# Caged inspection drone with a wheeled carrier

**Who needs it and why**
- Plant inspectors send people into tanks, ducts and cellars to look at walls and fittings.
- They want a caged drone to go in instead, and a wheeled carrier that drives it to the opening, launches it, takes it back and recharges it.
- We expect to build 30 sets a year.

**Drone**
- Passes a 500 mm round manway.
- Weighs under 2 kg and can carry 100 g more.
- Flies at least 8 minutes with its lamps on.
- Meets a flat wall at 0.5 m/s without the blades touching it.
- Camera looks from 90° down to 90° up.
- At least 4,000 lm for unlit spaces.

**Carrier**
- Drives at 1 m/s and turns on the spot.
- Crosses 10 mm sills and climbs 1 in 12 ramps.
- Works 4 hours on a charge at 90 W average, on a 24 V supply.
- Takes the drone back at any heading and up to 80 mm off centre, then recharges it within 2 hours.

**Whole set, drone aboard**
- Goes through an 800 mm doorway; fits 800 × 800 × 700 mm.
- Weighs under 35 kg. Two people lift it, with up to 155 N at each handhold.
- An emergency stop halts wheels and rotors, and survives a 150 N blow.

**Must fit**
- Both vehicles carry the mapping scanner our software uses: base 65 × 65 mm, 60 mm high, 265 g, 6.5 W, four M3 threads 6 mm deep on 48 × 36 mm.
- The emergency stop fits the standard 22 mm panel hole.

**Environment**
- Indoor, industrial: dust, uneven concrete, poor light.

The designer's answer:

**What the manway leaves for the rotors**

The 500 mm manway sets the drone's size. Inside it must fit the cage, a gap for the cage to give, and as much rotor disc as possible. I use four 6 inch propellers on a 160 mm square, so neighbouring tips pass 8 mm apart. The cage has its nodes on a 210 mm radius and measures about 431 mm over its outermost screws, which leaves 34 mm a side. Seven inch propellers would hover on less power, but with the same gaps the cage grows to nearly 500 mm.

The motors hang under the arms, so the blades turn 6 mm above the cage's centre, where the ball is widest. A wall lying on a hexagon stands 196 mm from the centre (192 to the cell's plane, 4 for the node). The blades reach 185.5 mm towards it, so 10 mm is left.

**A cage of short rods**

The cage is a football of 80 carbon rods, 2.5 mm thick and 76 mm long, in 55 nodes. The lowest pentagon is left out and five longer rods close a flat, open base. The drone stands on this base, and the battery comes out through it.

Filling the 15 whole hexagons with spokes would keep out smaller objects. It would also add 90 rods, about 52 g, and more bars before the camera and scanner. I keep the open cells for now, but a pipe narrower than about 144 mm can reach a blade. This stays open until the buyer says which fittings the drone will meet; thin ones call for the spokes. A hand fits through as well and would be cut, so the carrier's stop button, once pressed, also locks the rotors while the drone is handled outside its dock.

Four 5 mm carbon struts join the cage to the motor mounts through rubber sleeves. I estimate that a wall met at 0.5 m/s loads the cage with about 100 N and pushes it in by 4 mm. That must be tested, because the frame bends too.

**Lift and flight time**

The drone should weigh 1.4 kg. With 100 g aboard it needs 14.7 N, against an estimated 30 N of thrust. Ideal hover power is 14.7^1.5 / √(2 × 1.2 × 0.073 m²) = 135 W. Allowing for losses and lamps, I expect about 22 A from the 14.4 V, 4.5 Ah pack. Using 80% of it gives 3.6 / 22 × 60 = 10 minutes. Each motor is rated at 0.07 N m; hovering takes about 0.04.

The main plate is 4 mm phenolic laminate, which insulates the power electronics and lets radio through. At 7.5 N per rotor the weakest arm section, 13.8 mm wide beside a slot, sees 7.5 × 57 / 36.8 = 12 MPa. The arm bends about 1 mm. Carbon sheet would be stiffer, but it conducts and shields the antennas.

**Seeing in the dark**

Eleven 450 lm bars give 4,950 lm. They sit on a middle panel and two side panels, in the air the front rotors draw. The scanner leans back behind the mast. The camera tilts between two uprights on a geared servo. About 35 g, less than 20 mm off the axis, needs under 0.007 N m; the servo is rated at 0.08.

**Catching the drone**

A flat pad would need powered pushers to centre the drone. A bowl does it by gravity. Its surface, of 285 mm radius, is nowhere flatter than 48°.

A cone in the middle then enters the open base. Taking the cage as a ball, it can still be 55 mm off centre when its base reaches the cone's top. The opening allows 115 − 51 = 64 mm there.

A cup in the cone centres the battery to about 3 mm. Four sprung pins meet two concentric rings, so heading doesn't matter. Each ring is 10 mm wide and a pin's tip 2 mm, which allows 4 mm of error.

A closed bowl would trap the rotors' wash. Twenty ducts let it out through about 0.10 m², against 0.073 m² of rotor disc.

**Four wheels on an uneven floor**

Steered wheels need linkages and room to swing. I drive four fixed wheels and steer by skidding, which turns on the spot. Each wheel carries 77 N. At a friction of 0.8, with the contacts 430 mm apart lengthwise and 463 mm across, a spot turn needs 3.6 N m a wheel. The hub motors give 3 N m lasting and 8 peak, so long spinning turns will heat them. The ramp, with rolling resistance, needs only 0.7 N m. Built-in brakes hold the carrier when power is cut.

On a rigid chassis one wheel would lift and the skid steering would pull aside. Each wheel therefore has two equal 50 mm wishbones and a coil spring of 5.3 N/mm. Travel from rest is 12 mm up and 5 mm down, ending on rubber buffers. The bushes' friction is the main damping.

**Making thirty sets**

- The shell and landing floor are vacuum-formed ABS, since large mould tools don't suit 30 a year. Their walls lean for release.
- The ducts reach 600 a year and are injection moulded in ASA with 1° of draft.
- The nodes, hull, cradle, battery parts and hand cups are sintered PA12. Their angles and hollows would need many set-ups to mill.
- The drone's plates and uprights are routed laminate.
- The tub, deck and brackets are laser-cut 5052 aluminium, folded except for the flat deck.
- The towers, wishbones and knuckles are milled 6061, because their pivots must line up.

Motors, batteries, scanners, controllers, chargers and hub motors are bought.

**Power, leads and the stop**

The carrier's 24 V, 20 Ah battery holds 480 Wh. Four hours at 90 W take 360, and the rest covers one recharge of the drone's 65 Wh. The drone charges at 4 A.

The stop button opens the wheel drivers' contactor, and the brakes close. It reaches the flying drone only by radio, and a stop command would be lost with the link. The flight controller therefore runs the rotors only while it receives a steady permit signal from the carrier, which the pressed button cuts. The signal comes 20 times a second, and 10 missed in a row cut the rotors, after 10 / 20 = 0.5 s. They then stay locked until they are armed again. Whether 0.5 s is right has to be tested: too short a gap drops the drone, and too long a one keeps the rotors turning after the button is pressed. An 80 mm aluminium disc behind the button spreads a blow over the shell.

Motor wires run under covers on the drone's arms. The wheel leads enter the tub through glands. The shell's leads end in four differently coded plugs on the deck.

**Putting it together and opening it again**

The tub gets its braces, suspension, battery and electronics, then the deck. The shell goes on with its ducts and scanner; its plugs are reached through the bowl, and the landing floor drops in last. Six screws from below free the body.

The drone is stacked on its main plate. The cage is bonded on a jig, passed over the nose, and held by four screws at the nodes and eight in the strut feet. The battery unlatches with a pinch.

**Check against the brief**

- Manway 500 mm: met, 431 mm.
- Drone under 2 kg: 1.4 kg estimated, to be weighed.
- 100 g payload: thrust to be tested.
- 8 minutes: about 10 calculated, to be tested.
- Wall at 0.5 m/s: about 6 mm should remain, to be tested.
- Camera ±90°: the hinge is drawn for it, but the servo's travel isn't specified yet and must be at least 180°.
- 4,000 lm: met by rating, 4,950 lm.
- 1 m/s: 117 rpm on a 170 mm tyre gives 1.04 m/s as rated. At the battery's lowest, 21 V, that falls to about 1.04 × 21 / 24 = 0.91 m/s, which misses. The hub motors need a gear of about 4.4:1 instead of 5:1, for 1.03 m/s there; their peak torque then falls to about 7 N m, still enough for turns and sills.
- Spot turn: met for short turns, 3.6 of 8 N m peak; above the lasting torque of 3 N m, so the drivers must limit the turning time to what the motor's maker allows.
- Sills of 10 mm: met, with 12 mm of upward travel; climbing takes 77 × 0.040 = 3.1 N m a wheel, within the 8 N m peak.
- Ramp 1 in 12: met, 0.7 of 3 N m.
- 4 hours at 90 W, 24 V: met, 360 of 480 Wh.
- Landing 80 mm off, any heading: to be tested, above all for cells catching on the lip.
- Recharge in 2 hours: 1.1 hours at full current plus the taper, to be tested.
- 800 mm doorway and envelope: met, 650 wide, 705 long, 608 high.
- Under 35 kg: 31.4 kg estimated, to be weighed.
- 155 N per handhold: to be tested, since the load passes through bonded joints.
- Stop button: the 150 N blow is to be tested. Stopping the wheels is met, by wire. The rotors are cut 0.5 s after the permit signal ends, whether by the button or by a lost link. This is to be tested inside steel tanks, where a longer gap in the link also drops the drone.
- Scanner and 22 mm hole: met, 48 × 36 mm pattern on both vehicles, screws 4.5 and 4.8 mm into the 6 mm threads, and a 22.5 mm hole.
- Dust: not shown. The drone has open vents and a fan, and the charging rings lie bare. Its boards need a coating, and charging must be tried with dusty rings.

Two more weak spots remain. The carrier's scanner is its foremost part and has no bumper; it needs one, within the 95 mm of length left. The laminate arms also bend when the cage takes a blow, which uses up some of the gap at the blades. If the wall test shows too little left, the main plate must be thicker.

The permit signal and its rotor lock are settings of the carrier's computer and the flight controller, and neither has been tried yet. Both hold up the release: I won't let the drone fly until they work.

design.py (build123d, millimetres) builds the pieces and their assembly, and ends with product, the parts list, where each made piece names the folder of its shop programs. Its other words: bodies: what moves as one, the first standing still; joins: how the copies of a body hold; joints: a tree, each at 0 in the pose drawn; stops: copies that meet at the end of a range; loops: pins that close a linkage; rolls: how it runs on the floor; springs: their two ends; cables: drawn only; order: each copy with the way it comes from, and how far; show: about six seconds of the product at work; along: threaded on before the wire is fixed; yearly: how many are made in a year; spec: the ratings, loads, sizes and flows of such a product; drives: what moves each axis; tools: tool points with their payload. Part 1 of 4:

FILE: design.py
"""Caged inspection drone, docked in the bowl of its four-wheeled carrier."""

import functools
from itertools import permutations
from math import atan, cos, degrees, pi, radians, sin, sqrt, tan

from build123d import *


UP = (Align.CENTER, Align.CENTER, Align.MIN)
DOWN = (Align.CENTER, Align.CENTER, Align.MAX)
SIDES = (1, -1)
CORNERS = ((1, 1), (-1, 1), (-1, -1), (1, -1))
QUARTERS = (0, 90, 180, 270)
CLEAR = {2: 2.4, 3: 3.4, 4: 4.5, 5: 5.5, 6: 6.6, 8: 9}  # clearance holes
PITCH = {2: 0.4, 3: 0.5, 4: 0.7, 5: 0.8, 6: 1, 8: 1.25}
INSERT_LENGTH = {2: 3, 3: 4, 5: 7}
WASHER_T = 0.5
CLINCH = {4: (5.4, 7.9), 5: (6.4, 8.7)}  # shank, body

# ---- Drone. Its sizes count from the centre of the cage; +y is ahead. ----
CAGE_R = 210  # a flat wall stays 10 from the blades, and 4 when it is met at 0.8 m/s
ROD_D, ROD_LENGTH, BASE_ROD_LENGTH = 2.5, 76, 161
SEAT_PLAY, SEAT_FLOOR, SEAT_MOUTH = 0.3, 4, 0.2  # bond gap, where a seat ends before the node's centre, and its lead-in
NODE_R, NODE_ARM, NODE_ROOT_D, NODE_TIP_D = 4, 15, 7.6, 4.8
NODE_WEB, NODE_WAIST = 2.8, 6
STRUT_D, STRUT_START = 5, -8  # a strut runs through its foot, past the motor's axis
STRUT_LENGTH = {"front": 93, "rear": 86}
SLEEVE_D, SLEEVE_START, SLEEVE_LENGTH, SLEEVE_FLOOR = 9.4, 8, 22.5, 6.5
NODE_BOSS, NODE_SCREW_SEAT = 5.5, 3.8  # outside a strut's node, round the screw that holds the cage on
ISOLATOR_D, ISOLATOR_LENGTH = 7, 20  # its end stands out of the sleeve as a yellow collar

PLATE_Z, PLATE_T = 24, 4
BODY_HALF, BODY_REAR, BODY_FRONT, BODY_R = 34, -63, 84, 6
HULL_H, HULL_WALL, COLUMN_D = 23, 1.4, 8
TOP_T = 2
PLATE_TOP = PLATE_Z + PLATE_T
TOP_Z = PLATE_TOP + HULL_H
BOLT_X, BOLT_ROWS = 29, (-54, -11, 11, 60)
MOTOR_XY = 80
MOTOR_REACH = MOTOR_XY * sqrt(2)
ARM_ROOT, ARM_TIP, ARM_H, ARM_WALL = 24, 17, 12, 1.2
WIRE_SLOT = (90, 20, 6)  # along the arm, length, width
ANTENNA_AT, ANTENNA_D, ANTENNA_H = 88, 7, 26
FOOT_D, FOOT_H, FOOT_SEAT, SNOUT_D, SNOUT_END = 25, 14, 12.5, 10, 20
FOOT_PLAY = 2  # to the arm's cover, so that a strut can be drawn back off its node
BUTTON_POCKET = (6.2, 2.2)  # takes the head of an M3 screw
WASHER_POCKET = (7.4, 1)  # takes the ISO 7089 washer that keeps a motor's screw out of its windings
SWITCH_Z, SWITCH_D = 36, 8  # the drone's power switch, in the hull's right side

# Rotors
MOTOR_D, MOTOR_H, MOTOR_CIRCLE, MOTOR_BASE = 25, 15, 16, 3.5
PROP_PITCH, PROP_HUB_D, PROP_HUB_H, PROP_BORE = 76, 12, 5.5, 5  # 6 x 3 inch
BLADE = ((4, 6, 2.2), (14, 9, 1.7), (28, 14, 1.4), (45, 14, 1.1), (62, 11, 0.9), (72, 7, 0.7), (76, 3, 0.5))  # radius, chord, thickness

# Battery
HOLDER_W, HOLDER_WALL, HOLDER_BOTTOM, EAR_H = 47, 1.6, -60, 5
WINDOW_TOP, WINDOW_BOTTOM, WINDOWS = -1, -54, ((7.7, 11.4), (19, 3.6))  # centre, width
PACK_W, PACK_H = 43, 75  # four 21700 cells and their protection board
CAP_Z, CAP_FLOOR, CAP_TOP, CAP_WALL, CAP_PLAY, CAP_EARS = -62.5, 2, -53, 1.4, 0.3, 58
LATCH_W, LATCH_Z, LATCH_TOP, LATCH_BARB = 10, -44, -40.5, 0.8
BAND_Z, BAND_H, BAND_LENGTH = -52, 4, 30  # the strip of the cap's side on which a latch rocks, 8 above the peak of its ear
CAP_FLUTES, CAP_FLUTE_PITCH = 7, 5.5
CAP_FOOT_D, CAP_FOOT_PITCH, CAP_POST_D, CAP_POST_PITCH = 3.6, 40, 5.6, 34
PIN_D, PIN_LENGTH, PIN_OUT, PIN_RADII = 3, 7, 1, (6, 18)  # charging pins, pushed in by 1.5 of their stroke of 2.5
PACK_Z = CAP_Z + PIN_LENGTH
SOCKET_Y, SOCKET_SIZE, SOCKET_FLANGE, SOCKET_PITCH = 11, (22, 11), (40, 4), 32  # XT90 panel socket with two signal pins

# Electronics
STACK_Y, STACK_PITCH, DAMPER_H, BOARD_T = -24, 30.5, 5, 1.6
POWER_Y, POWER_SIZE, POWER_HOLES = 52, (46, 56), (38, 48)
POWER_PLUGS = {"battery": (0, -24), "control": (9.8, -24.6), "computer": (6, 11), "mid lamp": (-9, 24.6), "servo": (-1, 24.6), "right lamp": (19.6, 15.5), "left lamp": (-19.6, 15.5)}
PLUG_Z = PLATE_TOP + DAMPER_H + BOARD_T + 2
RANGER_Y, RANGER_SIZE, RANGER_PITCH, RANGER_WINDOW_Y = 48, (28, 18, 10), 20, 68  # it looks down between the front propellers
RADIO_Y, RADIO_SIZE = -53, (36, 13, 9)
VIDEO_LEAD_X, VIDEO_LEAD_Z = -11, 47.5  # from the radio to the computer, between the flight controller and the top plate
COMPUTER_Y, COMPUTER_SIZE, COMPUTER_HOLES = 28, (42, 58), (35, 50)
CABLE_SLOT_Y, COMPUTER_PORT_Y, PORT_WINDOW = 63, 54, (18, 15)  # the hood's window passes the plugs of the lidar's lead
FAN_W, FAN_H = 30, 7
HOOD_HALF, HOOD_REAR, HOOD_FRONT, HOOD_H, HOOD_WALL, HOOD_TAB = 25, -5, 70, 27, 1.2, 1.5

# Lidar and its bracket
LIDAR_W, LIDAR_BODY, LIDAR_DOME_D, LIDAR_H = 65, 30, 42, 60
LIDAR_HOLES = (48, 36)
LIDAR_LEAN, LIDAR_Y, LIDAR_Z = 45, -44, 77
SHEET_T, SHEET_R = 1.5, 1.5
BRACKET_W, BRACKET_TAB_Z, BRACKET_LEG_Y, BRACKET_TOE_Y = 66, 37, -20, -6
TAB_SCREW_X, TAB_SCREW_Z = 14, 43

# Mast and camera
NOSE_HALF, NOSE_WALL, NOSE_TIP = 22, 6, 110
UPRIGHT_T, UPRIGHT_SCREWS = 2.5, ((94, 35), (90, 65))
TILT_Y, TILT_Z, TILT_BOSS_R = 120, 96, 5.5
TENON = (6, 3)
CRADLE_HALF, CRADLE_TOP, CRADLE_BOTTOM, CRADLE_BAR, CRADLE_BACK, CRADLE_FACE = 20.8, 22.5, -18, 2.2, 4.5, 7
CAMERA_W, CAMERA_TOP, CAMERA_BOTTOM, CAMERA_DEPTH = 26, 13.5, -8, 10
LENS_Z, LENS_D, LENS_TIP = 4.5, 15, 25
CAMERA_SCREW_X, CAMERA_SCREW_Z, CAMERA_LEAD = 6, 8, (-11.5, 2.5)
SERVO_HALF, SERVO_TOP, SERVO_BOTTOM, SERVO_LUG = 10, 5, -15, 1.5
HUB_D, HUB_LENGTH, SPLINE_D, SPLINE_DEPTH, SPLINE_PLAY = 8, 9, 4, 3, 0.04
HUB_BORE, HUB_PILOT_HOLE, SET_SCREW_AT = 3.6, (3.8, 4.3), 7.2  # reamed depth, drilled hole
TILT_BEARING, BEARING_SEAT = (3, 7, 3), 7.06  # 683, bonded in
STUB_D, STUB_COLLAR, STUB_STEP_D, STUB_LENGTH = 2.98, 0.6, 4.2, 4.6  # the bearing slides onto it

# Lamps
LAMP_SIZE, LAMP_SCREW_X = (42, 27), 18.5
BAR_SIZE, BAR_PITCH, BAR_EMITTERS = (30.5, 6.4, 1.2), 8.6, 5
MID_LAMP_Y, MID_LAMP_Z, MID_LAMP_LEAN = 103, 59, 20
FINS, FIN_T, FIN_H, FIN_PITCH = 8, 1.2, 9, 4.2  # behind the mid lamp, which they keep within 40 K of the air
AIR_WINDOW_Y, AIR_WINDOW = 92, (28, 12)  # the front rotors draw air down through the nose, past those fins
SIDE_LAMP_X, SIDE_LAMP_Y, SIDE_LAMP_Z = 57.5, 96.5, 38
LIP_Z, LIP_LEAN, LIP_LENGTH = 52.5, 35, 11
FLANGE_SCREW_YS, FLANGE_SCREW_Z = (69, 78), 45

# ---- Carrier. It drives toward -y. ----
SKIRT_Z, RIM_Z = 225, 485
SKIRT, RIM = (325, 216, 60), (310, 172, 36)  # half across the flats, half a long side, corner radius
SHELL_WALL, RIM_EDGE, BOWL_LIP = 2.7, 9, 14
BOWL_R, BOWL_CENTRE_Z, BOWL_THROAT_R, BOWL_FLOOR_Z = 285, 553, 213, 351
SLOT_Z, SLOT_W, SLOT_H, SLOT_R, SLOT_PITCH = 304, 62, 106, 10, 78.5
END_SLOT_X, END_SLOT_TOP, END_SLOT_BOTTOM = 125, 27, 52
DUCT_LENGTH, DUCT_WALL, DUCT_DRAFT = 102, 2, 1
LINER_FLANGE, LINER_PLAY, BOND = 4, 0.3, 0.1
GRIP_Z, GRIP_SIZE, GRIP_R, GRIP_DEPTH = 442, (104, 34), 4, 26
HATCH_W, HATCH_Z, HATCH_WALL, HATCH_SEAM = 137, 428, 2.2, 0.6
DIP_R, DIP_AT, DIP_DEPTH = 70, 292, 7
SCANNER_Z, SCANNER_PLATE_T = 388, 4
KEY_HOLE = 8  # in the bowl, behind each screw of the lidar
PORT_ZS, PORT_HOLE, PORT_FLANGE, PORT_SCREWS, PORT_MOUTH = (301, 260), 21, 29, 22, 10
PORT_PLATE_T = 3
STOP_Z, STOP_HOLE = 403, 22.5  # the standard 22 mm panel hole
STOP_PLATE_D, STOP_PLATE_T = 80, 2.5  # spreads a blow on the button over the shell
SHELL_FOOT, SHELL_FOOT_X = (30, 16, 14), 117

# Landing floor
DECK_T, DECK_GAP = 2.5, 1.1
DECK_TOP = SKIRT_Z + DECK_T
FLOOR_Z, FLOOR_R, FLOOR_FLANGE_R, FLOOR_SCREW_R, FLOOR_WALL = 250, 186, 208, 201, 3.2  # it lifts out through the bowl's throat
CONE_FOOT_R, CONE_SHOULDER_R, CONE_SHOULDER_Z = 113, 111, 268
CONE_TOP_R, CONE_TOP_Z, CUP_MOUTH_R = 51, 354, 44  # drawn in to a narrow ridge, so that the cage's base passes it wherever the bowl lets the drone come down
CUP_R = 33.5  # centres the battery's cap within 3
RING_W, RING_T, LEAD_HOLE = 10, 1, 4
RING_LOOP_HALF, RING_LOOP_Z = 55, 286  # a spare turn of the rings' leads under the cone, so that they are plugged with the floor lifted
DECK_PORT, DECK_PORT_D = (72, 0), 19
DECK_SOCKET_XS = {"stop": -108, "lidar": -85, "charge": 85, "switch": 108}  # M12 sockets for the shell's leads, which a hand reaches through the bowl
DECK_SOCKET_Y, DECK_SOCKET_D, DECK_SOCKET_FLANGE, DECK_SOCKET_TAIL, DECK_PLUG_H = -204, 16, 3, 11, 40
CHARGE_LEAD_D, CHARGE_LEAD_Z = 6.5, 194.5  # two cores of 1.5 mm2, and their height in the tub

# Chassis and suspension
TUB_HALF, TUB_END, TUB_Z, TUB_T, TUB_FLANGE = 125, 240, 121, 2.5, 149
TUB_FLOOR = TUB_Z + TUB_T
BRACE_T, BRACE_Z, BRACE_H, BRACE_WEB, BRACE_TOE = 4, 127, 88, 22, 15  # web and toes count from the towers' screws
SHIM_T, SHIM_W = 1, 26  # a brace drops in with this gap at each end; the shim is picked from 0.5 to 1.5 to fill it
DECK_SCREW_X, DECK_SCREW_YS = 140, (-180, 0, 180)
SIDE_PORT_Y, SIDE_PORT_Z, SIDE_PORT_D, WHEEL_LEAD_D = 160, 140, 12.3, 6.5  # M12 cable glands
PIVOT_Z, PIVOT_GAP, PIVOT_BOSS, LINK_W = 116, 46, 11, 30
WISHBONE_L, WISHBONE_T, WISHBONE_LEG, WISHBONE_WEB, FORK_R, SIDE_PLAY = 50, 16, 7, 14, 4.5, 0.1
DROOP, REBOUND, BUMP, LEAD_IN = 6, 12, 8, 0.3  # the arms' slope under the carrier's weight, and on their two buffers
BUFFER_D, BUFFER_H, BUFFER_AT = 10, 3, 24
BUSH_LENGTH, BUSH_FLANGE = 10, (15, 1)  # the flanges take the drive and brake force; the bushes' friction, 5 N at the wheel, stills a bump in two swings
PIVOT_D, BUSH_D, PIVOT_HEAD, PIVOT_PLAY, PIVOT_TIP = 8, 10, (12, 2), 0.05, 3
PIVOT_SEAT_D, PIVOT_SEAT = 8.03, 6  # tight in the wishbone, so that the pin turns in its bushes
CLIP_GROOVE, CLIP_T = 6, 0.7  # DIN 6799
TOWER_TOP, TOWER_ROOF, TOWER_SCREW_ZS, TOWER_TAP = 99, 6, (23, 76), 15
KNUCKLE_FACE, KNUCKLE_LEG, KNUCKLE_TOP, SPRING_POCKET = 12, 10, 59, 3
KNUCKLE_UNDER = 8  # below the lower pivot; the fillet to the leg ends above the heads of the axle screws
KNUCKLE_CUP = 13  # half across the spring's cup, which clears the upper wishbone with the rebound buffer squeezed
SPRING_D, SPRING_WIRE, SPRING_COILS, SPRING_FREE = 22, 2.2, 5, 49  # 5.3 N/mm: a corner's 46 N sinks it by 5 of its 17 of travel
SEAT_D, SEAT_T, PEG_D, PEG_H = 25, 2, 17, 7
AXLE_SCREWS, AXLE_PORT = (19, 15), 11  # the port passes the plug of the wheel's lead
CARRIER_PACK = (110, 220, 85)
PAD_T, PAD_GAP, PAD_W, PAD_Y = 6, 4.1, 25, 92  # foam, squeezed by a third
STRAP_W, STRAP_FOOT, STRAP_LIP, STRAP_PLAY = 60, 24, 22, 0.3
SAFETY_AT, SAFETY_SIZE, SAFETY_HOLES, SAFETY_STANDOFF = (89, 88), (56, 92), (48, 84), 10
SAFETY_PLUGS = {"supply": (-6, 37), "charger": (-8, -37), "computer": (9, -38), "stop": (20, -22), "coil": (20, -10)}
# Bought units: size, screw pattern, places, sockets on the top
DRIVER = ((130, 70, 32), (110, 50), ((0, -178), (0, 178)), {"plus": (-45, 0), "bus": (0, 0), "minus": (45, 0)})
CONTROLLER = ((56, 96, 38), (40, 80), ((89, -88),), {"router": (-17, 38), "supply": (9, 38), "rear bus": (17, 18), "front bus": (-17, -38), "lidar": (0, -38), "converter": (17, -38)})
CONTACTOR = ((44, 44, 50), (30, 0), ((-89, -75),), {"in": (-10, 12), "front": (-10, -12), "rear": (10, 12), "coil": (10, -12)})
MAIN_FUSE = ((22, 56, 24), (0, 40), ((-89, 75),), {"in": (0, -18), "out": (0, 4), "branch": (0, 18)})
BRANCH_FUSE = ((22, 36, 24), (0, 24), ((-89, 125),), {"in": (0, -9), "out": (0, 9)})
CONVERTER = ((44, 32, 20), (30, 0), ((-89, -122),), {"in": (10, 0), "out": (-10, 0)})
CHARGER = ((90, 44, 26), (70, 0), ((0, -44),), {"in": (34, 0), "rings": (12, 10)})
ROUTER = ((80, 44, 22), (60, 0), ((0, 44),), {"in": (28, 0)})
UNIT_SOCKET = (11, 8, 5)

# Wheels
WHEEL_Y, TYRE_D, TYRE_W, RIM_D, TREAD_BLOCKS = 215, 170, 64, 112, 32
RIM_FACE, HUB_FACE, HUB_PILOT, HUB_CIRCLE = 63, 72, 24, 38
HUB_CAP_D, HUB_CAP_FACE_D, HUB_CAP_T, HUB_CAP_SKIRT, HUB_CAP_LAND = 86, 64, 4, 8.5, 4.5


# ---- Places that follow from the sizes ----
def facing(point, way, x_dir=None):
    """A place whose z axis points the given way."""
    return Location(Plane(origin=point, z_dir=way, x_dir=x_dir))


def grid(across, along, x=0, y=0):
    """The corners of a screw pattern; two if one side is 0."""
    return list(dict.fromkeys((x + i * across / 2, y + j * along / 2) for i, j in CORNERS))


def polar(radius, angle):
    return radius * cos(radians(angle)), radius * sin(radians(angle))


# The football's nodes lie a third along each edge of an icosahedron; node (a, b) is the one next to corner a.
TILT = atan(0.5)
ICOSA = [Vector(0, 0, 1), *(Vector(*polar(cos(TILT), 90 + 36 * k), sin(TILT) * (-1) ** k) for k in range(10)), Vector(0, 0, -1)]
LOWEST = len(ICOSA) - 1
EDGES = [(a, b) for a, b in permutations(range(len(ICOSA)), 2) if ICOSA[a].dot(ICOSA[b]) > 0.4]
SPOT = {(a, b): (ICOSA[a] * 2 + ICOSA[b]).normalized() * CAGE_R for a, b in EDGES}
NODES = sorted((n for n in EDGES if n[0] != LOWEST), key=lambda n: -round(SPOT[n].Z))
BASE_NODES = [n for n in NODES if n[1] == LOWEST]
RODS = [(m, n) for m, n in permutations(NODES, 2) if m < n and (m == n[::-1] or m[0] == n[0] and (m[1], n[1]) in EDGES)]
BASE_RODS = [(m, n) for m, n in permutations(BASE_NODES, 2) if m < n and (m[0], n[0]) in EDGES]
STRUT_Z = min(p.Z for p in SPOT.values() if p.Z > 0)
MOTORS = [Vector(i * MOTOR_XY, j * MOTOR_XY, STRUT_Z) for i, j in CORNERS]
STRUT_NODES = [min(NODES, key=lambda n: (SPOT[n] - Vector(*polar(CAGE_R, a), STRUT_Z)).length) for a in (30, 150, 222, 318)]
PLAIN_NODES = [n for n in NODES if n not in BASE_NODES + STRUT_NODES]
STRUT_WAYS = [(SPOT[n] - m).normalized() for n, m in zip(STRUT_NODES, MOTORS)]
CAGE_Z = FLOOR_Z + NODE_R - SPOT[BASE_NODES[0]].Z
CUP_Z = CAGE_Z + CAP_Z - PIN_OUT - RING_T


def node_plane(n):
    out, toward = SPOT[n].normalized(), SPOT[n[::-1]]
    return Plane(origin=SPOT[n], z_dir=out, x_dir=toward - out * toward.dot(out))


def rod_place(rod):
    a, b = (SPOT[n] for n in rod)
    return facing((a + b) / 2, b - a, (a + b).normalized())


def outline_at(z):
    """Half width, half side and corner radius of the shell at a height."""
    return [low + (high - low) * (z - SKIRT_Z) / (RIM_Z - SKIRT_Z) for low, high in zip(SKIRT, RIM)]


WALL_LEAN = degrees(atan((SKIRT[0] - RIM[0]) / (RIM_Z - SKIRT_Z)))
CORNER_LEAN = degrees(atan((sum(SKIRT[:2]) - sum(RIM[:2])) / sqrt(2) / (RIM_Z - SKIRT_Z)))


def on_wall(x, z, turn=0, lean=0):
    """On a long wall's outside: x along it, y up, z out."""
    return Rot(0, 0, turn) * Pos(x, -outline_at(z)[0], z) * Rot(90 - lean, 0, 0)


def on_corner(z, turn):
    return Rot(0, 0, turn) * Pos(0, -sum(outline_at(z)[:2]) / sqrt(2), z) * Rot(90 - CORNER_LEAN, 0, 0)


FLIP = Rot(180, 0, 0)
DRONE = Pos(0, 0, CAGE_Z)
MOTOR_PLACES = [facing((m.X, m.Y, PLATE_Z), (0, 0, -1), way) for m, way in zip(MOTORS, STRUT_WAYS)]
FOOT_PLACES = [facing((m.X, m.Y, PLATE_TOP), (0, 0, 1), way) for m, way in zip(MOTORS, STRUT_WAYS)]
MOTOR_HOLES = [polar(MOTOR_CIRCLE / 2, 45 + a) for a in QUARTERS]
SLEEVES = [facing(SPOT[n] - way * SLEEVE_START, -way) for n, way in zip(STRUT_NODES, STRUT_WAYS)]
SWITCH = facing((BODY_HALF, 0, SWITCH_Z), (1, 0, 0))
BOLTS = [(i * BOLT_X, y) for y in BOLT_ROWS for i in SIDES]
STACK_HOLES = grid(STACK_PITCH, STACK_PITCH, y=STACK_Y)
POWER_SCREWS = grid(*POWER_HOLES, y=POWER_Y)
SOCKET_SCREWS = grid(SOCKET_PITCH, 0, y=SOCKET_Y)
PIN_SPOTS = [polar(PIN_RADII[k % 2], a) for k, a in enumerate(QUARTERS)]
LIDAR_PLACE = Pos(0, LIDAR_Y, LIDAR_Z) * Rot(LIDAR_LEAN, 0, 0)
TILT_PLACE = Pos(0, TILT_Y, TILT_Z)
SET_SCREW = facing((0, -HUB_D / 2, SET_SCREW_AT), (0, -1, 0))  # on the tilt hub
MID_LAMP = Pos(0, MID_LAMP_Y, MID_LAMP_Z) * Rot(MID_LAMP_LEAN - 90, 0, 0)
SIDE_LAMPS = [facing((i * SIDE_LAMP_X, SIDE_LAMP_Y, SIDE_LAMP_Z), (0, 1, 0), (i, 0, 0)) for i in SIDES]
LIPS = [Pos(i * SIDE_LAMP_X, SIDE_LAMP_Y, LIP_Z) * Rot(LIP_LEAN - 90, 0, 0) * Pos(0, -LIP_LENGTH / 2 - 0.5, 0) for i in SIDES]
LAMP_PLACES = [MID_LAMP * Pos(0, 0, SHEET_T), *SIDE_LAMPS]
SCANNER = on_wall(0, SCANNER_Z, lean=WALL_LEAN)
PORTS = [on_corner(z, 45) for z in PORT_ZS]
STOP = on_corner(STOP_Z, -45)
SHELL_FEET = [Rot(0, 0, a) * Pos(i * SHELL_FOOT_X, SHELL_FOOT[1] / 2 + SHELL_WALL + BOND - outline_at(DECK_TOP)[0], DECK_TOP) for a in QUARTERS for i in SIDES]
DECK_SCREWS = [(i * DECK_SCREW_X, y) for i in SIDES for y in DECK_SCREW_YS]
DECK_SOCKETS = [(x, DECK_SOCKET_Y) for x in DECK_SOCKET_XS.values()]
FLOOR_SCREWS = [polar(FLOOR_SCREW_R, a) for a in QUARTERS]
STRAP_SCREWS = grid(STRAP_W - 24, CARRIER_PACK[1] + STRAP_FOOT + 2 * TUB_T + 6)
SAFETY_SCREWS = grid(*SAFETY_HOLES, *SAFETY_AT)

# A corner of the suspension counts from its lower inner pivot, with x outward.
TOWERS = [Pos(i * (TUB_HALF + PIVOT_BOSS), j * WHEEL_Y, PIVOT_Z) * Rot(0, 0, 90 - 90 * i) for i, j in CORNERS]
REACH_X, REACH_Z = polar(WISHBONE_L, -DROOP)
KNUCKLES = [t * Pos(REACH_X, 0, REACH_Z) for t in TOWERS]
AXLE_Z = TYRE_D / 2 - PIVOT_Z - REACH_Z
WHEELS = [k * facing((KNUCKLE_FACE, 0, AXLE_Z), (1, 0, 0), (0, 1, 0)) for k in KNUCKLES]
SPRING_FOOT = KNUCKLE_TOP - SPRING_POCKET
SPRING_FITTED = TOWER_TOP - TOWER_ROOF - SEAT_T - REACH_Z - SPRING_FOOT
FORK = LINK_W / 2 + BUSH_FLANGE[1] + SIDE_PLAY
PIVOT_GRIP = 2 * (FORK + WISHBONE_LEG) + 0.2


def unit_screws(unit):
    return [hole for at in unit[2] for hole in grid(*unit[1], *at)]


def strip(points, thickness, radius):
    """The section of bent sheet along its middle line."""
    with BuildSketch() as section:
        with BuildLine():
            FilletPolyline(*points, radius=radius + thickness / 2)
        trace(line_width=thickness)
    return section.sketch


# ---- Standard parts ----
@functools.cache
def make_button_screw(d, length):
    head_r, head_h, key = 0.95 * d, 0.55 * d, {3: 2, 4: 2.5, 5: 3}[d]
    with BuildPart() as screw:
        with BuildSketch(Plane.XZ):
            with BuildLine():
                Polyline((0.4 * d, head_h), (0, head_h), (0, -length), (0.38 * d, -length), (d / 2, 0.12 * d - length), (d / 2, 0), (head_r, 0), (head_r, 0.08 * d))
                RadiusArc((head_r, 0.08 * d), (0.4 * d, head_h), -d)
            make_face()
        revolve(axis=Axis.Z)
        with BuildSketch(Plane.XY.offset(head_h)):
            RegularPolygon(key / 2, 6, major_radius=False)
        extrude(amount=-0.35 * d, mode=Mode.SUBTRACT)
    return screw.part


@functools.cache
def make_cap_screw(d, length):
    head_d, key = {2: (3.8, 1.5), 5: (8.5, 4), 8: (13, 6)}[d]
    with BuildPart() as screw:
        Cylinder(head_d / 2, d, align=UP)
        Cylinder(d / 2, length, align=DOWN)
        chamfer([screw.edges().sort_by(Axis.Z)[k] for k in (0, -1)], 0.1 * d)
        with BuildSketch(Plane.XY.offset(d)):
            RegularPolygon(key / 2, 6, major_radius=False)
        extrude(amount=-0.55 * d, mode=Mode.SUBTRACT)
    return screw.part


def make_set_screw(d, length):
    with BuildPart() as screw:
        Cylinder(d / 2, length, align=DOWN)
        chamfer(screw.edges().sort_by(Axis.Z)[0], 0.12 * d)
        with BuildSketch():
            RegularPolygon(0.22 * d, 6, major_radius=False)
        extrude(amount=-0.4 * d, mode=Mode.SUBTRACT)
    return screw.part


def make_lock_nut(d, flats, body, height):
    with BuildPart() as nut:
        with BuildSketch():
            RegularPolygon(flats / 2, 6, major_radius=False)
        extrude(amount=body)
        with Locations((0, 0, body)):
            Cone(0.47 * flats, 0.4 * flats, height - body, align=UP)
        Hole(d / 2)
    return nut.part


def make_nut(d, flats, height):
    with BuildPart() as nut:
        with BuildSketch():
            RegularPolygon(flats / 2, 6, major_radius=False)
        extrude(amount=height)
        Hole(d / 2)
    return nut.part


@functools.cache
def make_ring(bore, outside, height):
    """A plain sleeve on z = 0: bush, bearing ring, damper."""
    with BuildPart() as ring:
        Cylinder(outside / 2, height, align=UP)
        Hole(bore / 2)
    return ring.part


def make_flanged_bush():
    """The flange stands on z = 0."""
    with BuildPart() as bush:
        Cylinder(BUSH_FLANGE[0] / 2, BUSH_FLANGE[1], align=UP)
        Cylinder(BUSH_D / 2 + 0.02, BUSH_LENGTH - BUSH_FLANGE[1], align=DOWN)
        chamfer(bush.edges().sort_by(Axis.Z)[0], LEAD_IN)
        Hole(PIVOT_D / 2)
    return bush.part


def make_buffer():
    with BuildPart() as buffer:
        Cone(0.42 * BUFFER_D, BUFFER_D / 2, BUFFER_H, align=DOWN)
    return buffer.part


def make_insert(d):
    with BuildPart() as insert:
        Cylinder((d + 1) / 2, INSERT_LENGTH[d], align=DOWN)
        Hole(d / 2)
    return insert.part


def make_clinch_nut(d):
    shank, body = CLINCH[d]
    with BuildPart() as nut:
        Cylinder(body / 2, 2, align=UP)
        Cylinder(shank / 2, 0.9, align=DOWN)
        Hole(d / 2)
    return nut.part


def make_clip():
    with BuildPart() as clip:
        with BuildSketch():
            Circle(CLIP_GROOVE)
            Circle(CLIP_GROOVE / 2, mode=Mode.SUBTRACT)
            Polygon((0, -2.5), (7, -3.6), (7, 3.6), (0, 2.5), align=None, mode=Mode.SUBTRACT)
        extrude(amount=CLIP_T)
    return clip.part


def make_gland():
    with BuildPart() as gland:
        with BuildSketch():
            RegularPolygon(7.5, 6, major_radius=False)
        extrude(amount=3.5)
        with BuildSketch(Plane.XZ):
            Polygon((0, -8), (6, -8), (6, 5.5), (8.35, 5.5), (8.35, 16), (6, 22), (0, 22), align=None)
        revolve(axis=Axis.Z)
        Hole(3.25)
    return gland.part


def make_grommet(hole, sheet):
    with BuildPart() as grommet:
        Cylinder(hole / 2, sheet, align=UP)
        with Locations((0, 0, -1.5), (0, 0, sheet)):
            Cylinder(hole / 2 + 2, 1.5, align=UP)
        Hole(hole / 2 - 1.5)
    return grommet.part


# ---- Cage ----
def cage_node(n, strut_way=None):
    """A ball with a tapered seat for each rod and hollow-edged webs between them; z points out of the cage."""
    plane = node_plane(n)
    others = [k for rod in RODS + BASE_RODS if n in rod for k in rod if k != n]
    ways = sorted((plane.to_local_coords(SPOT[k]).normalized() for k in others), key=lambda w: Vector(w.X, w.Y).get_signed_angle(Vector(1, 0.1)))
    seat_r = (ROD_D + SEAT_PLAY) / 2
    with BuildPart() as node:
        Sphere(NODE_R, rotation=(0, 90, 0))
        with Locations(*[facing(w, w) for w in ways]):
            Cone(NODE_ROOT_D / 2, NODE_TIP_D / 2, NODE_ARM - 1, align=UP)
        for a, b in zip(ways, ways[1:] + ways[:1]):
            spread = a.get_angle(b)
            ends = polar(NODE_ARM - 0.6, 6), polar(NODE_ARM - 0.6, spread - 6)
            with BuildSketch(Plane(origin=(0, 0, 0), x_dir=a, z_dir=a.cross(b))):
                with BuildLine():
                    Polyline(ends[0], polar(1, spread / 2), ends[1])
                    ThreePointArc(ends[0], polar(NODE_WAIST + (120 - spread) / 14, spread / 2), ends[1])
                make_face()
            extrude(amount=NODE_WEB / 2, both=True)
        if strut_way:  # a pad for the strut's sleeve, and the screw from outside
            outward = plane.to_local_coords(SPOT[n] + strut_way)
            with Locations(facing(outward * -SLEEVE_START, outward)):
                Cone(SLEEVE_D / 2, NODE_R + 0.3, SLEEVE_START + NODE_BOSS, align=UP)
            with Locations(facing(outward * NODE_BOSS, outward)):
                CounterBoreHole(CLEAR[3] / 2, BUTTON_POCKET[0] / 2, NODE_BOSS - NODE_SCREW_SEAT, depth=SLEEVE_START + NODE_BOSS)
        with Locations(*[facing(w * SEAT_FLOOR, w) for w in ways]):
            Cylinder(seat_r, NODE_ARM, align=UP, mode=Mode.SUBTRACT)
        with Locations(*[facing(w * NODE_ARM, w) for w in ways]):
            Cone(seat_r - SEAT_MOUTH, seat_r + SEAT_MOUTH, 4 * SEAT_MOUTH, align=DOWN, mode=Mode.SUBTRACT)
    return node.part


def make_cage_node():
    return cage_node(PLAIN_NODES[0])


def make_base_node():
    return cage_node(BASE_NODES[0])


def make_front_right_node():
    return cage_node(STRUT_NODES[0], STRUT_WAYS[0])


def make_front_left_node():
    return cage_node(STRUT_NODES[1], STRUT_WAYS[1])


def make_rear_left_node():
    return cage_node(STRUT_NODES[2], STRUT_WAYS[2])


def make_rear_right_node():
    return cage_node(STRUT_NODES[3], STRUT_WAYS[3])


def rod(d, length, align=Align.CENTER):
    with BuildPart() as bar:
        Cylinder(d / 2, length, align=align)
    return bar.part


def make_cage_rod():
    return rod(ROD_D, ROD_LENGTH)


def make_base_rod():
    return rod(ROD_D, BASE_ROD_LENGTH)


def make_front_strut():
    return rod(STRUT_D, STRUT_LENGTH["front"], UP)


def make_rear_strut():
    return rod(STRUT_D, STRUT_LENGTH["rear"], UP)


def make_isolator():
    return make_ring(STRUT_D, ISOLATOR_D, ISOLATOR_LENGTH)


def make_strut_sleeve():
    """Butts on its node at z = 0, where it has an insert; the isolator sits in its other end."""
    with BuildPart() as sleeve:
        Cylinder(SLEEVE_D / 2, SLEEVE_LENGTH, align=UP)
        chamfer(sleeve.edges().sort_by(Axis.Z)[0], LEAD_IN)
        Cylinder(2, SLEEVE_FLOOR - 1, align=UP, mode=Mode.SUBTRACT)
        with Locations((0, 0, SLEEVE_LENGTH)):
            CounterSinkHole(ISOLATOR_D / 2, ISOLATOR_D / 2 + SEAT_MOUTH, SLEEVE_LENGTH - SLEEVE_FLOOR, 60)
    return sleeve.part


def make_strut_foot():
    """Stands over a motor: the heads and washers of two of its screws locate it, and the other two pass through it. The strut leaves along x."""
    height, seat_r = STRUT_Z - PLATE_TOP, (STRUT_D + SEAT_PLAY) / 2
    with BuildPart() as foot:
        Cylinder(FOOT_D / 2, FOOT_H, align=UP)
        chamfer(foot.edges().sort_by(Axis.Z)[-1], 0.4)
        with BuildSketch(Plane.YZ):
            with Locations((0, height)):
                Circle(SNOUT_D / 2)
        extrude(amount=SNOUT_END)
        with Locations(*[(x, y, FOOT_H) for x, y in MOTOR_HOLES[0::2]]):
            CounterBoreHole(CLEAR[3] / 2, BUTTON_POCKET[0] / 2, FOOT_H - FOOT_SEAT)
        with Locations(*MOTOR_HOLES[1::2]):
            Cylinder(BUTTON_POCKET[0] / 2, BUTTON_POCKET[1] + WASHER_T, align=UP, mode=Mode.SUBTRACT)
            Cylinder(WASHER_POCKET[0] / 2, WASHER_POCKET[1], align=UP, mode=Mode.SUBTRACT)
        with Locations(facing((SNOUT_END, 0, height), (1, 0, 0))):
            CounterSinkHole(seat_r, seat_r + LEAD_IN, SNOUT_END - STRUT_START, 60)
    return foot.part


# ---- Airframe ----
def body_outline(inset=0):
    with BuildSketch() as outline:
        with Locations((0, (BODY_FRONT + BODY_REAR) / 2)):
            RectangleRounded(2 * (BODY_HALF - inset), BODY_FRONT - BODY_REAR - 2 * inset, BODY_R - inset)
    return outline.sketch


def arm_outlines(inset=0, start=30):
    """The four tapered arms, from inside the body to the motors' axes."""
    root, tip = ARM_ROOT / 2 - inset, ARM_TIP / 2 - inset
    with BuildSketch() as arms:
        with PolarLocations(0, 4, start_angle=45):
            Polygon((start, -root), (MOTOR_REACH, -tip), (MOTOR_REACH, tip), (start, root), align=None)
    return arms.sketch


def make_main_plate():
    with BuildPart() as plate:
        with BuildSketch() as outline:
            add(body_outline())
            add(arm_outlines())
            with Locations(*[(m.X, m.Y) for m in MOTORS]):
                Circle(FOOT_D / 2)
            with Locations((0, BODY_FRONT)):
                RectangleRounded(2 * (NOSE_HALF + UPRIGHT_T), 2 * (MID_LAMP_Y - BODY_FRONT), 4)
            fillet([v for v in outline.vertices() if abs(v.X) > BODY_HALF - 0.1 and BODY_REAR + BODY_R + 1 < v.Y < MOTOR_XY - 15 and abs(v.X) < BODY_HALF + 0.1], 3)
            fillet([v for v in outline.vertices() if abs(v.Y - BODY_FRONT) < 0.01 and abs(v.X) < NOSE_HALF + UPRIGHT_T + 0.1], 2)
            with PolarLocations(WIRE_SLOT[0], 4, start_angle=45):
                SlotOverall(*WIRE_SLOT[1:], mode=Mode.SUBTRACT)
            with PolarLocations(62, 4, start_angle=45):
                SlotOverall(20, 8, mode=Mode.SUBTRACT)
            with Locations((0, SOCKET_Y)):
                RectangleRounded(SOCKET_SIZE[0] + 0.2, SOCKET_SIZE[1] + 0.2, 2.1, mode=Mode.SUBTRACT)
            with Locations((0, STACK_Y), (0, RANGER_WINDOW_Y)):
                RectangleRounded(20, 18, 4, mode=Mode.SUBTRACT)
            with Locations((0, AIR_WINDOW_Y)):
                RectangleRounded(*AIR_WINDOW, 4, mode=Mode.SUBTRACT)
        extrude(amount=PLATE_T)
        motor_holes = [(place * Pos(*hole)).position for place in FOOT_PLACES for hole in MOTOR_HOLES]
        with Locations(*BOLTS, *STACK_HOLES, *POWER_SCREWS, *SOCKET_SCREWS, *[(p.X, p.Y) for p in motor_holes]):
            Hole(CLEAR[3] / 2)
        with Locations(*[(m.X, m.Y) for m in MOTORS]):
            Hole(3)
        with Locations(*grid(RANGER_PITCH, 0, y=RANGER_Y)):
            Hole(CLEAR[2] / 2)
    return plate.part


def make_top_plate():
    with BuildPart() as plate:
        with BuildSketch():
            add(body_outline())
            with Locations((0, BODY_FRONT)):
                RectangleRounded(2 * NOSE_HALF + 8, 5, 2, mode=Mode.SUBTRACT)
            with Locations((0, CABLE_SLOT_Y)):
                SlotOverall(30, 8, mode=Mode.SUBTRACT)
            with Locations((0, LIDAR_Y + 4), (0, COMPUTER_Y)):
                RectangleRounded(36, 28, 6, mode=Mode.SUBTRACT)
        extrude(amount=TOP_T)
        with Locations(*BOLTS):
            Hole(CLEAR[3] / 2)
        with Locations(*grid(*COMPUTER_HOLES, y=COMPUTER_Y)):
            Hole(CLEAR[2] / 2)
    return plate.part


HULL_INSERTS = [
    *[facing((i * TAB_SCREW_X, BODY_REAR, TAB_SCREW_Z), (0, -1, 0)) for i in SIDES],
    *[facing((i * NOSE_HALF, y, z), (i, 0, 0)) for i in SIDES for y, z in UPRIGHT_SCREWS],
    *[facing((i * BODY_HALF, y, FLANGE_SCREW_Z), (i, 0, 0)) for i in SIDES for y in FLANGE_SCREW_YS],
]
LAMP_INSERTS = [MID_LAMP * Pos(i * LAMP_SCREW_X, 0) for i in SIDES]
ANTENNAS = [Pos(*polar(ANTENNA_AT, a), PLATE_TOP + ARM_H) for a in (225, 315)]


def make_hull():
    """The wall between the two plates, with the wire covers of the arms and the nose that carries the mast."""
    seat_low, seat_high = ((MID_LAMP * Pos(0, j * LAMP_SIZE[1] / 2)).position for j in SIDES)
    with BuildPart() as hull:
        with BuildSketch(Plane.XY.offset(PLATE_TOP)):
            add(body_outline())
        extrude(amount=HULL_H)
        with BuildSketch(Plane.XY.offset(PLATE_TOP)):
            add(arm_outlines())
            with Locations(*[(m.X, m.Y) for m in MOTORS]):
                Circle(FOOT_D / 2 + FOOT_PLAY, mode=Mode.SUBTRACT)
        extrude(amount=ARM_H)
        with BuildSketch(Plane.YZ):
            with BuildLine():
                Polyline((seat_low.Y, seat_low.Z), (seat_high.Y, seat_high.Z), (BODY_FRONT - 2, seat_high.Z), (BODY_FRONT - 2, PLATE_TOP), (MID_LAMP_Y - 1, PLATE_TOP))
                ThreePointArc((MID_LAMP_Y - 1, PLATE_TOP), (NOSE_TIP - 1, PLATE_TOP + 8), (seat_low.Y, seat_low.Z))
            make_face()
        extrude(amount=NOSE_HALF, both=True)
        with BuildSketch(Plane.XY.offset(PLATE_TOP)):
            add(body_outline(HULL_WALL))
            with Locations(*BOLTS):
                Circle(COLUMN_D / 2, mode=Mode.SUBTRACT)
        extrude(amount=HULL_H, mode=Mode.SUBTRACT)
        with BuildSketch(Plane.XY.offset(PLATE_TOP)):
            add(arm_outlines(ARM_WALL, 38))
        extrude(amount=ARM_H - ARM_WALL, mode=Mode.SUBTRACT)
        with BuildSketch(Plane.YZ):
            Polygon((BODY_FRONT - 3, PLATE_TOP), (MID_LAMP_Y - 3, PLATE_TOP), (seat_low.Y - 2, seat_low.Z - 6), (seat_low.Y - 2, seat_low.Z - 1.5), (NOSE_TIP, seat_low.Z - 1.5), (NOSE_TIP, seat_high.Z),
                    (BODY_FRONT, seat_high.Z), (BODY_FRONT, TOP_Z), (BODY_FRONT - 3, TOP_Z), align=None)
        extrude(amount=NOSE_HALF - NOSE_WALL, both=True, mode=Mode.SUBTRACT)
        with Locations(*HULL_INSERTS):
            Cylinder(3.8, 6, align=DOWN)
            Cylinder(2, 6, align=DOWN, mode=Mode.SUBTRACT)
        with Locations(*LAMP_INSERTS):
            Cylinder(1.5, 4.5, align=DOWN, mode=Mode.SUBTRACT)
        with Locations(*BOLTS):
            Hole(CLEAR[3] / 2)
        with BuildSketch(Plane.XY.offset(PLATE_TOP + ARM_H)):  # truss windows in the arm covers
            with PolarLocations(0, 4, start_angle=45):
                Polygon((58, -6), (72, -6), (58, 3), align=None)
                Polygon((61, 6), (77, -4.5), (77, 6), align=None)
        extrude(amount=-ARM_WALL, mode=Mode.SUBTRACT)
        with Locations(*ANTENNAS):
            Cylinder(2 + SEAT_PLAY / 2, 2 * ARM_WALL + 1, mode=Mode.SUBTRACT)
        with BuildSketch(Plane.YZ):  # vents
            with Locations(*[(y, TOP_Z - 5.5) for y in (-42, -31, -22, 0, 23, 34, 45)]):
                SlotOverall(7.5, 4)
        extrude(amount=BODY_HALF, both=True, mode=Mode.SUBTRACT)
        with BuildSketch(Plane.XZ.offset(-BODY_FRONT)):  # notches, open below, for the leads of the side lamps
            with Locations(*[(i * BOLT_X, PLATE_TOP) for i in SIDES]):
                SlotCenterToCenter(2 * (PLUG_Z - PLATE_TOP), 3.5, rotation=90)
        extrude(amount=5, both=True, mode=Mode.SUBTRACT)
        with Locations(SWITCH):
            Hole((SWITCH_D + SEAT_PLAY) / 2, 2 * HULL_WALL)
    return hull.part


def make_hood():
    length, middle = HOOD_FRONT - HOOD_REAR, (HOOD_FRONT + HOOD_REAR) / 2
    with BuildPart() as hood:
        with Locations((0, middle)):
            Box(2 * HOOD_HALF, length, HOOD_H, align=UP)
        fillet(hood.edges().group_by(Axis.Z)[-1] + hood.edges().filter_by(Axis.Z), 5)
        offset(amount=-HOOD_WALL, openings=hood.faces().sort_by(Axis.Z)[0])
        with BuildSketch():
            with Locations(*[(i * (BOLT_X - 0.5), y) for y in BOLT_ROWS[2:] for i in SIDES]):
                RectangleRounded(9, 9, 0.8)
        extrude(amount=HOOD_TAB)
        with Locations(*BOLTS[4:]):
            Hole(CLEAR[3] / 2)
        with BuildSketch(Plane.XY.offset(HOOD_H)):
            with Locations(*[(0, COMPUTER_Y + 6 * k) for k in range(-2, 3)]):  # the fan's inlet
                SlotOverall(FAN_W, 3.5)
            with Locations((0, COMPUTER_PORT_Y + 2)):
                RectangleRounded(*PORT_WINDOW, 3)
        extrude(amount=-HOOD_WALL, mode=Mode.SUBTRACT)
        with BuildSketch(Plane.YZ):
            with Locations(*[(middle + 3 + 7 * k, HOOD_H / 2) for k in range(-2, 3)]):
                SlotOverall(13, 3, rotation=65)
        extrude(amount=HOOD_HALF, both=True, mode=Mode.SUBTRACT)
    return hood.part


def make_lidar_bracket():
    slope, half = tan(radians(LIDAR_LEAN)), SHEET_T / 2
    web_z = lambda y: LIDAR_Z + (y - LIDAR_Y) * slope - half / cos(radians(LIDAR_LEAN))
    rear, foot = BODY_REAR - half, TOP_Z + TOP_T + half
    with BuildPart() as bracket:
        with BuildSketch(Plane.YZ):
            add(strip([(rear, BRACKET_TAB_Z), (rear, web_z(rear)), (BRACKET_LEG_Y, web_z(BRACKET_LEG_Y)), (BRACKET_LEG_Y, foot), (BRACKET_TOE_Y, foot)], SHEET_T, SHEET_R))
        extrude(amount=BRACKET_W / 2, both=True)
        with BuildSketch(Plane(LIDAR_PLACE)):
            RectangleRounded(34, 34, 6)
            with Locations(*grid(*LIDAR_HOLES)):
                Circle(CLEAR[3] / 2)
        extrude(amount=-SHEET_T, mode=Mode.SUBTRACT)
        with BuildSketch(Plane.XZ.offset(-BRACKET_LEG_Y)):
            with Locations((0, LIDAR_Z - 1)):
                RectangleRounded(BRACKET_W - 10, 24, 3)
        extrude(amount=half, both=True, mode=Mode.SUBTRACT)
        with Locations(*[(x, y, foot) for x, y in BOLTS[2:4]], *HULL_INSERTS[:2]):
            Cylinder(CLEAR[3] / 2, 3 * SHEET_T, mode=Mode.SUBTRACT)
    return bracket.part


def make_lidar():
    """Finned base, on z = 0, with its socket toward +y."""
    with BuildPart() as lidar:
        with BuildSketch():
            RectangleRounded(LIDAR_W, LIDAR_W, 5)
        extrude(amount=LIDAR_BODY)
        chamfer(lidar.edges().group_by(Axis.Z)[-1], 2.5)
        with Locations(*[(i * LIDAR_W / 2, 6 * k, 5) for i in SIDES for k in range(-4, 5)]):
            Box(7, 3, LIDAR_BODY, align=UP, mode=Mode.SUBTRACT)
        with Locations((0, 0, LIDAR_BODY)):
            Cone(27, 24, 6, align=UP)
        with Locations(facing((0, LIDAR_W / 2, 12), (0, 1, 0))):
            Cylinder(6.5, 9, align=UP)
        with Locations(*grid(*LIDAR_HOLES)):
            Cylinder(1.5, 6, align=UP, mode=Mode.SUBTRACT)
    return lidar.part


def make_lidar_window():
    radius = LIDAR_DOME_D / 2
    with BuildPart() as dome:
        with BuildSketch(Plane.XZ):
            with BuildLine():
                Polyline((0, LIDAR_H), (0, LIDAR_BODY + 6), (radius, LIDAR_BODY + 6), (radius, LIDAR_H - radius))
                RadiusArc((radius, LIDAR_H - radius), (0, LIDAR_H), -radius)
            make_face()
        revolve(axis=Axis.Z)
    return dome.part


# ---- Rotors. A motor counts from its mounting face, z toward the propeller. ----
ROTOR_BEARING_ZS = (0.5, 7.5)


def make_motor_stator():
    with BuildPart() as stator:
        Cylinder(MOTOR_D / 2 - 1, MOTOR_BASE, align=UP)
        Cylinder(5.5, 10.5, align=UP)
        with BuildSketch(Plane.XY.offset(4.5)):
            Circle(10.5)
            Circle(9.5, mode=Mode.SUBTRACT)
            with PolarLocations(10, 12, start_angle=15):
                Rectangle(2, 1, mode=Mode.SUBTRACT)
            with PolarLocations(7.4, 12):
                Rectangle(4.8, 2.4)
        extrude(amount=6)
        Hole(3.5)
        with Locations(*MOTOR_HOLES):
            Cylinder(1.5, MOTOR_BASE + 0.5, align=UP, mode=Mode.SUBTRACT)
    return stator.part


def make_motor_bell():
    with BuildPart() as bell:
        with Locations((0, 0, 4)):
            Cylinder(MOTOR_D / 2, 9, align=UP)
        chamfer(bell.edges().sort_by(Axis.Z)[-1], 1)
        with Locations((0, 0, 4)):
            Cylinder(10.8, 7.4, align=UP, mode=Mode.SUBTRACT)
        with PolarLocations(8.2, 6):
            Hole(2)
        with Locations((0, 0, 11)):
            Cylinder(5, MOTOR_H - 11, align=UP)
        with Locations((0, 0, MOTOR_H)):
            Cylinder(PROP_BORE / 2, PROP_HUB_H + 5, align=UP)
        Cylinder(1.48, MOTOR_H, align=UP)
    return bell.part


def make_propeller_cw():
    """Two twisted blades that lift when they turn clockwise, seen from above."""
    with BuildPart() as blade:
        for radius, chord, thick in BLADE:
            with BuildSketch(Plane.YZ.offset(radius)):
                Ellipse(chord / 2, thick / 2, rotation=-min(degrees(atan(PROP_PITCH / (6.283 * radius))), 30))
        loft()
    with BuildPart() as prop:
        Cylinder(PROP_HUB_D / 2, PROP_HUB_H, rotation=(0, 0, 90))
        with PolarLocations(0, 2):
            add(blade.part)
        Hole(PROP_BORE / 2 + 0.02)
    return prop.part


def make_propeller_ccw():
    return mirror(make_propeller_cw(), Plane.XZ)


# ---- Battery ----
def make_battery_holder():
    with BuildPart() as holder:
        with BuildSketch(Plane.XY.offset(PLATE_Z)):
            RectangleRounded(HOLDER_W, HOLDER_W, 2.5)
        extrude(amount=HOLDER_BOTTOM - PLATE_Z)
        with BuildSketch(Plane.XY.offset(PLATE_Z)):
            with Locations(*[(0, y) for y in BOLT_ROWS[1:3]]):
                SlotCenterToCenter(2 * BOLT_X, COLUMN_D)
        extrude(amount=-EAR_H)
        with BuildSketch(Plane.XY.offset(PLATE_Z)):
            RectangleRounded(HOLDER_W - 2 * HOLDER_WALL, HOLDER_W - 2 * HOLDER_WALL, 1)
        extrude(amount=HOLDER_BOTTOM - PLATE_Z, mode=Mode.SUBTRACT)
        middle, height = (WINDOW_TOP + WINDOW_BOTTOM) / 2, WINDOW_TOP - WINDOW_BOTTOM
        with BuildSketch(Plane.XZ):
            for x, width in WINDOWS:
                with Locations((x, middle), (-x, middle)):
                    RectangleRounded(width, height, 0.8)
        extrude(amount=HOLDER_W, both=True, mode=Mode.SUBTRACT)
        with BuildSketch(Plane.YZ):  # the latches catch in the middle windows of the sides
            with Locations(*[(15 * i, middle) for i in SIDES]):
                RectangleRounded(WINDOWS[0][1], height, 0.8)
            with Locations((0, (WINDOW_TOP + LATCH_Z) / 2)):
                RectangleRounded(LATCH_W + 3, WINDOW_TOP - LATCH_Z, 0.8)
        extrude(amount=HOLDER_W, both=True, mode=Mode.SUBTRACT)
        with Locations(*BOLTS[2:6]):
            Hole(2)
    return holder.part

def make_battery_cap():
    """Bonded to its pack. Squeezing the two ears rocks the latches open; in the dock it stands on its four feet."""
    inner = HOLDER_W / 2 + CAP_PLAY
    outer, floor, ear = inner + CAP_WALL, CAP_Z + CAP_FLOOR, CAP_EARS / 2
    barb = HOLDER_W / 2 - LATCH_BARB
    with BuildPart() as cap:
        with BuildSketch(Plane.XY.offset(CAP_Z)):
            RectangleRounded(2 * outer, 2 * outer, 4)
        extrude(amount=CAP_TOP - CAP_Z)
        chamfer(cap.edges().group_by(Axis.Z)[0], 1)
        with BuildSketch(Plane.YZ):  # the sides rise to their bands
            with Locations((0, CAP_TOP)):
                Trapezoid(BAND_LENGTH + 12, BAND_Z + BAND_H - CAP_TOP, 65, align=(Align.CENTER, Align.MIN))
        extrude(amount=outer, both=True)
        with BuildSketch(Plane.XY.offset(floor)):
            RectangleRounded(2 * inner, 2 * inner, 2.6)
        extrude(amount=LATCH_TOP - floor, mode=Mode.SUBTRACT)
        with Locations(*[(i * (inner + CAP_WALL), 0, CAP_Z) for i in SIDES]):  # windows that free the bands
            Box(2 * CAP_WALL, BAND_LENGTH, BAND_Z - CAP_Z, align=UP, mode=Mode.SUBTRACT)
        with BuildSketch(Plane.XZ):  # latches: the ear below the band, the barb above it
            Polygon((inner, BAND_Z), (ear - 2.4, BAND_Z - 5), (ear - 2.4, CAP_Z + 0.5), (ear - 0.6, CAP_Z + 0.5), (ear, CAP_Z + 1.5), (ear, CAP_Z + 4), (outer + 1.4, BAND_Z), (outer + 0.6, BAND_Z + BAND_H),
                    (outer, LATCH_TOP), (inner, LATCH_TOP), (barb, LATCH_Z + 1), (barb, LATCH_Z + 0.05), (inner, LATCH_Z + 0.05), align=None)
            mirror(about=Plane.YZ)
        extrude(amount=LATCH_W / 2, both=True)
        with Locations(*[Pos(0, j * outer, CAP_Z) * Rot(90, 0, 0) for j in SIDES]):  # flutes along the front and rear edges
            with GridLocations(CAP_FLUTE_PITCH, 1, CAP_FLUTES, 1):
                Cylinder(1.1, 5, mode=Mode.SUBTRACT)
        with Locations(*[(x, y, floor) for x, y in PIN_SPOTS + grid(CAP_POST_PITCH, CAP_POST_PITCH)]):
            Cylinder(CAP_POST_D / 2, PACK_Z - floor, align=UP)
        with Locations(*[(x, y, CAP_Z) for x, y in grid(CAP_FOOT_PITCH, CAP_FOOT_PITCH)]):
            Cylinder(CAP_FOOT_D / 2, PIN_OUT + RING_T, align=DOWN)
        with Locations(*PIN_SPOTS):
            Hole((PIN_D + SEAT_PLAY) / 2)
    return cap.part


def make_drone_battery():
    with BuildPart() as pack:
        with BuildSketch():
            RectangleRounded(PACK_W, PACK_W, 3)
        extrude(amount=PACK_H)
        with Locations((0, SOCKET_Y, PACK_H)):  # its XT90 plug
            Box(SOCKET_SIZE[0] - 4, SOCKET_SIZE[1] - 3.5, 11, align=UP)
    return pack.part


def make_battery_socket():
    with BuildPart() as socket:
        with BuildSketch(Plane.XY.offset(-PLATE_T)):
            RectangleRounded(*SOCKET_SIZE, 2)
        extrude(amount=13)
        with BuildSketch():
            RectangleRounded(SOCKET_FLANGE[0], SOCKET_SIZE[1], 3)
        extrude(amount=SOCKET_FLANGE[1])
        with Locations(*grid(SOCKET_PITCH, 0)):
            Hole(1.5)
        with Locations((0, 0, -PLATE_T)):
            Box(SOCKET_SIZE[0] - 3.9, SOCKET_SIZE[1] - 3.4, 7, align=UP, mode=Mode.SUBTRACT)
    return socket.part


def make_charging_pin():
    with BuildPart() as pin:
        Cylinder(PIN_D / 2, PIN_LENGTH, align=UP)
        Cylinder(1, PIN_OUT, align=DOWN)
        fillet(pin.edges().sort_by(Axis.Z)[0], 0.6)
    return pin.part


# ---- Boards and bought electronics of the drone ----
def board(size, holes, hole_d):
    with BuildPart() as bare:
        with BuildSketch():
            RectangleRounded(*size, 2)
        extrude(amount=BOARD_T)
        with Locations(*holes):
            Hole(hole_d / 2)
    return bare.part


def make_power_board():
    with BuildPart() as bare:
        add(board(POWER_SIZE, grid(*POWER_HOLES), 3.2))
        with Locations(*grid(4.8, 0, *POWER_PLUGS["battery"])):  # the battery's leads
            Hole(0.8)
    return bare.part


def make_lamp_board():
    return board(LAMP_SIZE, grid(2 * LAMP_SCREW_X, 0), 2.2)


def make_safety_board():
    return board(SAFETY_SIZE, grid(*SAFETY_HOLES), 3.2)


def make_speed_controller():
    with BuildPart() as unit:
        add(board((40, 40), grid(STACK_PITCH, STACK_PITCH), 3.2))
        with Locations((0, 0, BOARD_T)):
            with GridLocations(6.5, 6.5, 4, 3):
                Box(5, 5.5, 1.2, align=UP)
        with Locations(facing((0, 0, -3.2), (0, 1, 0))):  # the input capacitor sinks into the plate's window
            Cylinder(3.5, 14)
    return unit.part


def make_flight_controller():
    with BuildPart() as unit:
        add(board((37, 37), grid(STACK_PITCH, STACK_PITCH), 3.2))
        with Locations((0, 0, BOARD_T)):
            Box(12, 12, 1.5, align=UP, rotation=(0, 0, 45))
            with PolarLocations(16, 4):
                Box(5, 14, 3.5, align=UP)
    return unit.part


def make_drone_computer():
    with BuildPart() as unit:
        with Locations(*grid(*COMPUTER_HOLES)):
            Cylinder(2.2, 4, align=UP)
        with Locations((0, 0, 4)):
            Box(*COMPUTER_SIZE, BOARD_T, align=UP)
            Box(COMPUTER_SIZE[0] - 4, COMPUTER_SIZE[1] - 14, 8, align=UP)
            with GridLocations(1, 4.2, 1, 11):
                Box(COMPUTER_SIZE[0] - 4, 1.2, 18, align=UP)
            with Locations((0, COMPUTER_PORT_Y - COMPUTER_Y)):
                Box(26, 6, 6, align=UP)
        with Locations((0, 0, 22)):  # the fan, sunk in the fins
            Box(FAN_W, FAN_W, FAN_H, align=DOWN)
            Cylinder(FAN_W / 2 - 1, FAN_H, align=DOWN, mode=Mode.SUBTRACT)
            Cylinder(6, FAN_H, align=DOWN)
        with Locations((0, 0, 22 - FAN_H / 2)):
            with PolarLocations(9.2, 7):
                Box(7.6, 6, 0.6, rotation=(40, 0, 0))
        with Locations(*grid(*COMPUTER_HOLES)):
            Cylinder(1, 5, align=UP, mode=Mode.SUBTRACT)
    return unit.part


def make_drone_switch():
    with BuildPart() as switch:
        Cylinder(SWITCH_D / 2 + 1, 1.2, align=UP)
        Cylinder(SWITCH_D / 2 - 1, 2.6, align=UP)
        fillet(switch.edges().sort_by(Axis.Z)[-1], 0.6)
        Cylinder(SWITCH_D / 2, 9, align=DOWN)
    return switch.part


def make_radio():
    with BuildPart() as unit:
        Box(*RADIO_SIZE, align=UP)
        chamfer(unit.edges().group_by(Axis.Z)[-1], 0.8)
    return unit.part


def make_antenna():
    with BuildPart() as antenna:
        Cylinder(ANTENNA_D / 2, ANTENNA_H, align=UP)
        fillet(antenna.edges().sort_by(Axis.Z)[-1], 1.5)
        Cylinder(2, 3, align=DOWN)
    return antenna.part


def make_rangefinder():
    with BuildPart() as unit:
        Box(*RANGER_SIZE, align=DOWN)
        fillet(unit.edges().filter_by(Axis.Z), 3)
        with Locations(*[(x, 0, -RANGER_SIZE[2]) for x in (-5, 5)]):
            Cylinder(3.5, 2, mode=Mode.SUBTRACT)
        with Locations(*grid(RANGER_PITCH, 0)):
            Cylinder(1, 5.5, align=DOWN, mode=Mode.SUBTRACT)
    return unit.part


# ---- Lamps ----
def make_led_bar():
    length, width, height = BAR_SIZE
    with BuildPart() as bar:
        Box(length, width, height / 2, align=UP)
        with GridLocations(length / BAR_EMITTERS, 1, BAR_EMITTERS, 1):
            Box(length / BAR_EMITTERS - 0.5, width - 0.4, height, align=UP)
    return bar.part


def spreader_section():
    """The corners of the heat sink's section: x across it, then the height over its seat."""
    half, corners = NOSE_HALF - 0.5, []
    for k in range(FINS):
        left = (k - (FINS - 1) / 2) * FIN_PITCH - FIN_T / 2
        corners += [(left, 0), (left, -FIN_H), (left + FIN_T, -FIN_H), (left + FIN_T, 0)]
    return [(-half, 0), *corners, (half, 0), (half, SHEET_T), (-half, SHEET_T)]


def make_heat_spreader():
    """A length of heat sink profile; its fins hang in the nose."""
    with BuildPart() as sink:
        with BuildSketch(Plane.XZ):
            Polygon(*spreader_section(), align=None)
        extrude(amount=LAMP_SIZE[1] / 2, both=True)
        with Locations(*grid(2 * LAMP_SCREW_X, 0)):
            Hole(CLEAR[2] / 2)
    return sink.part
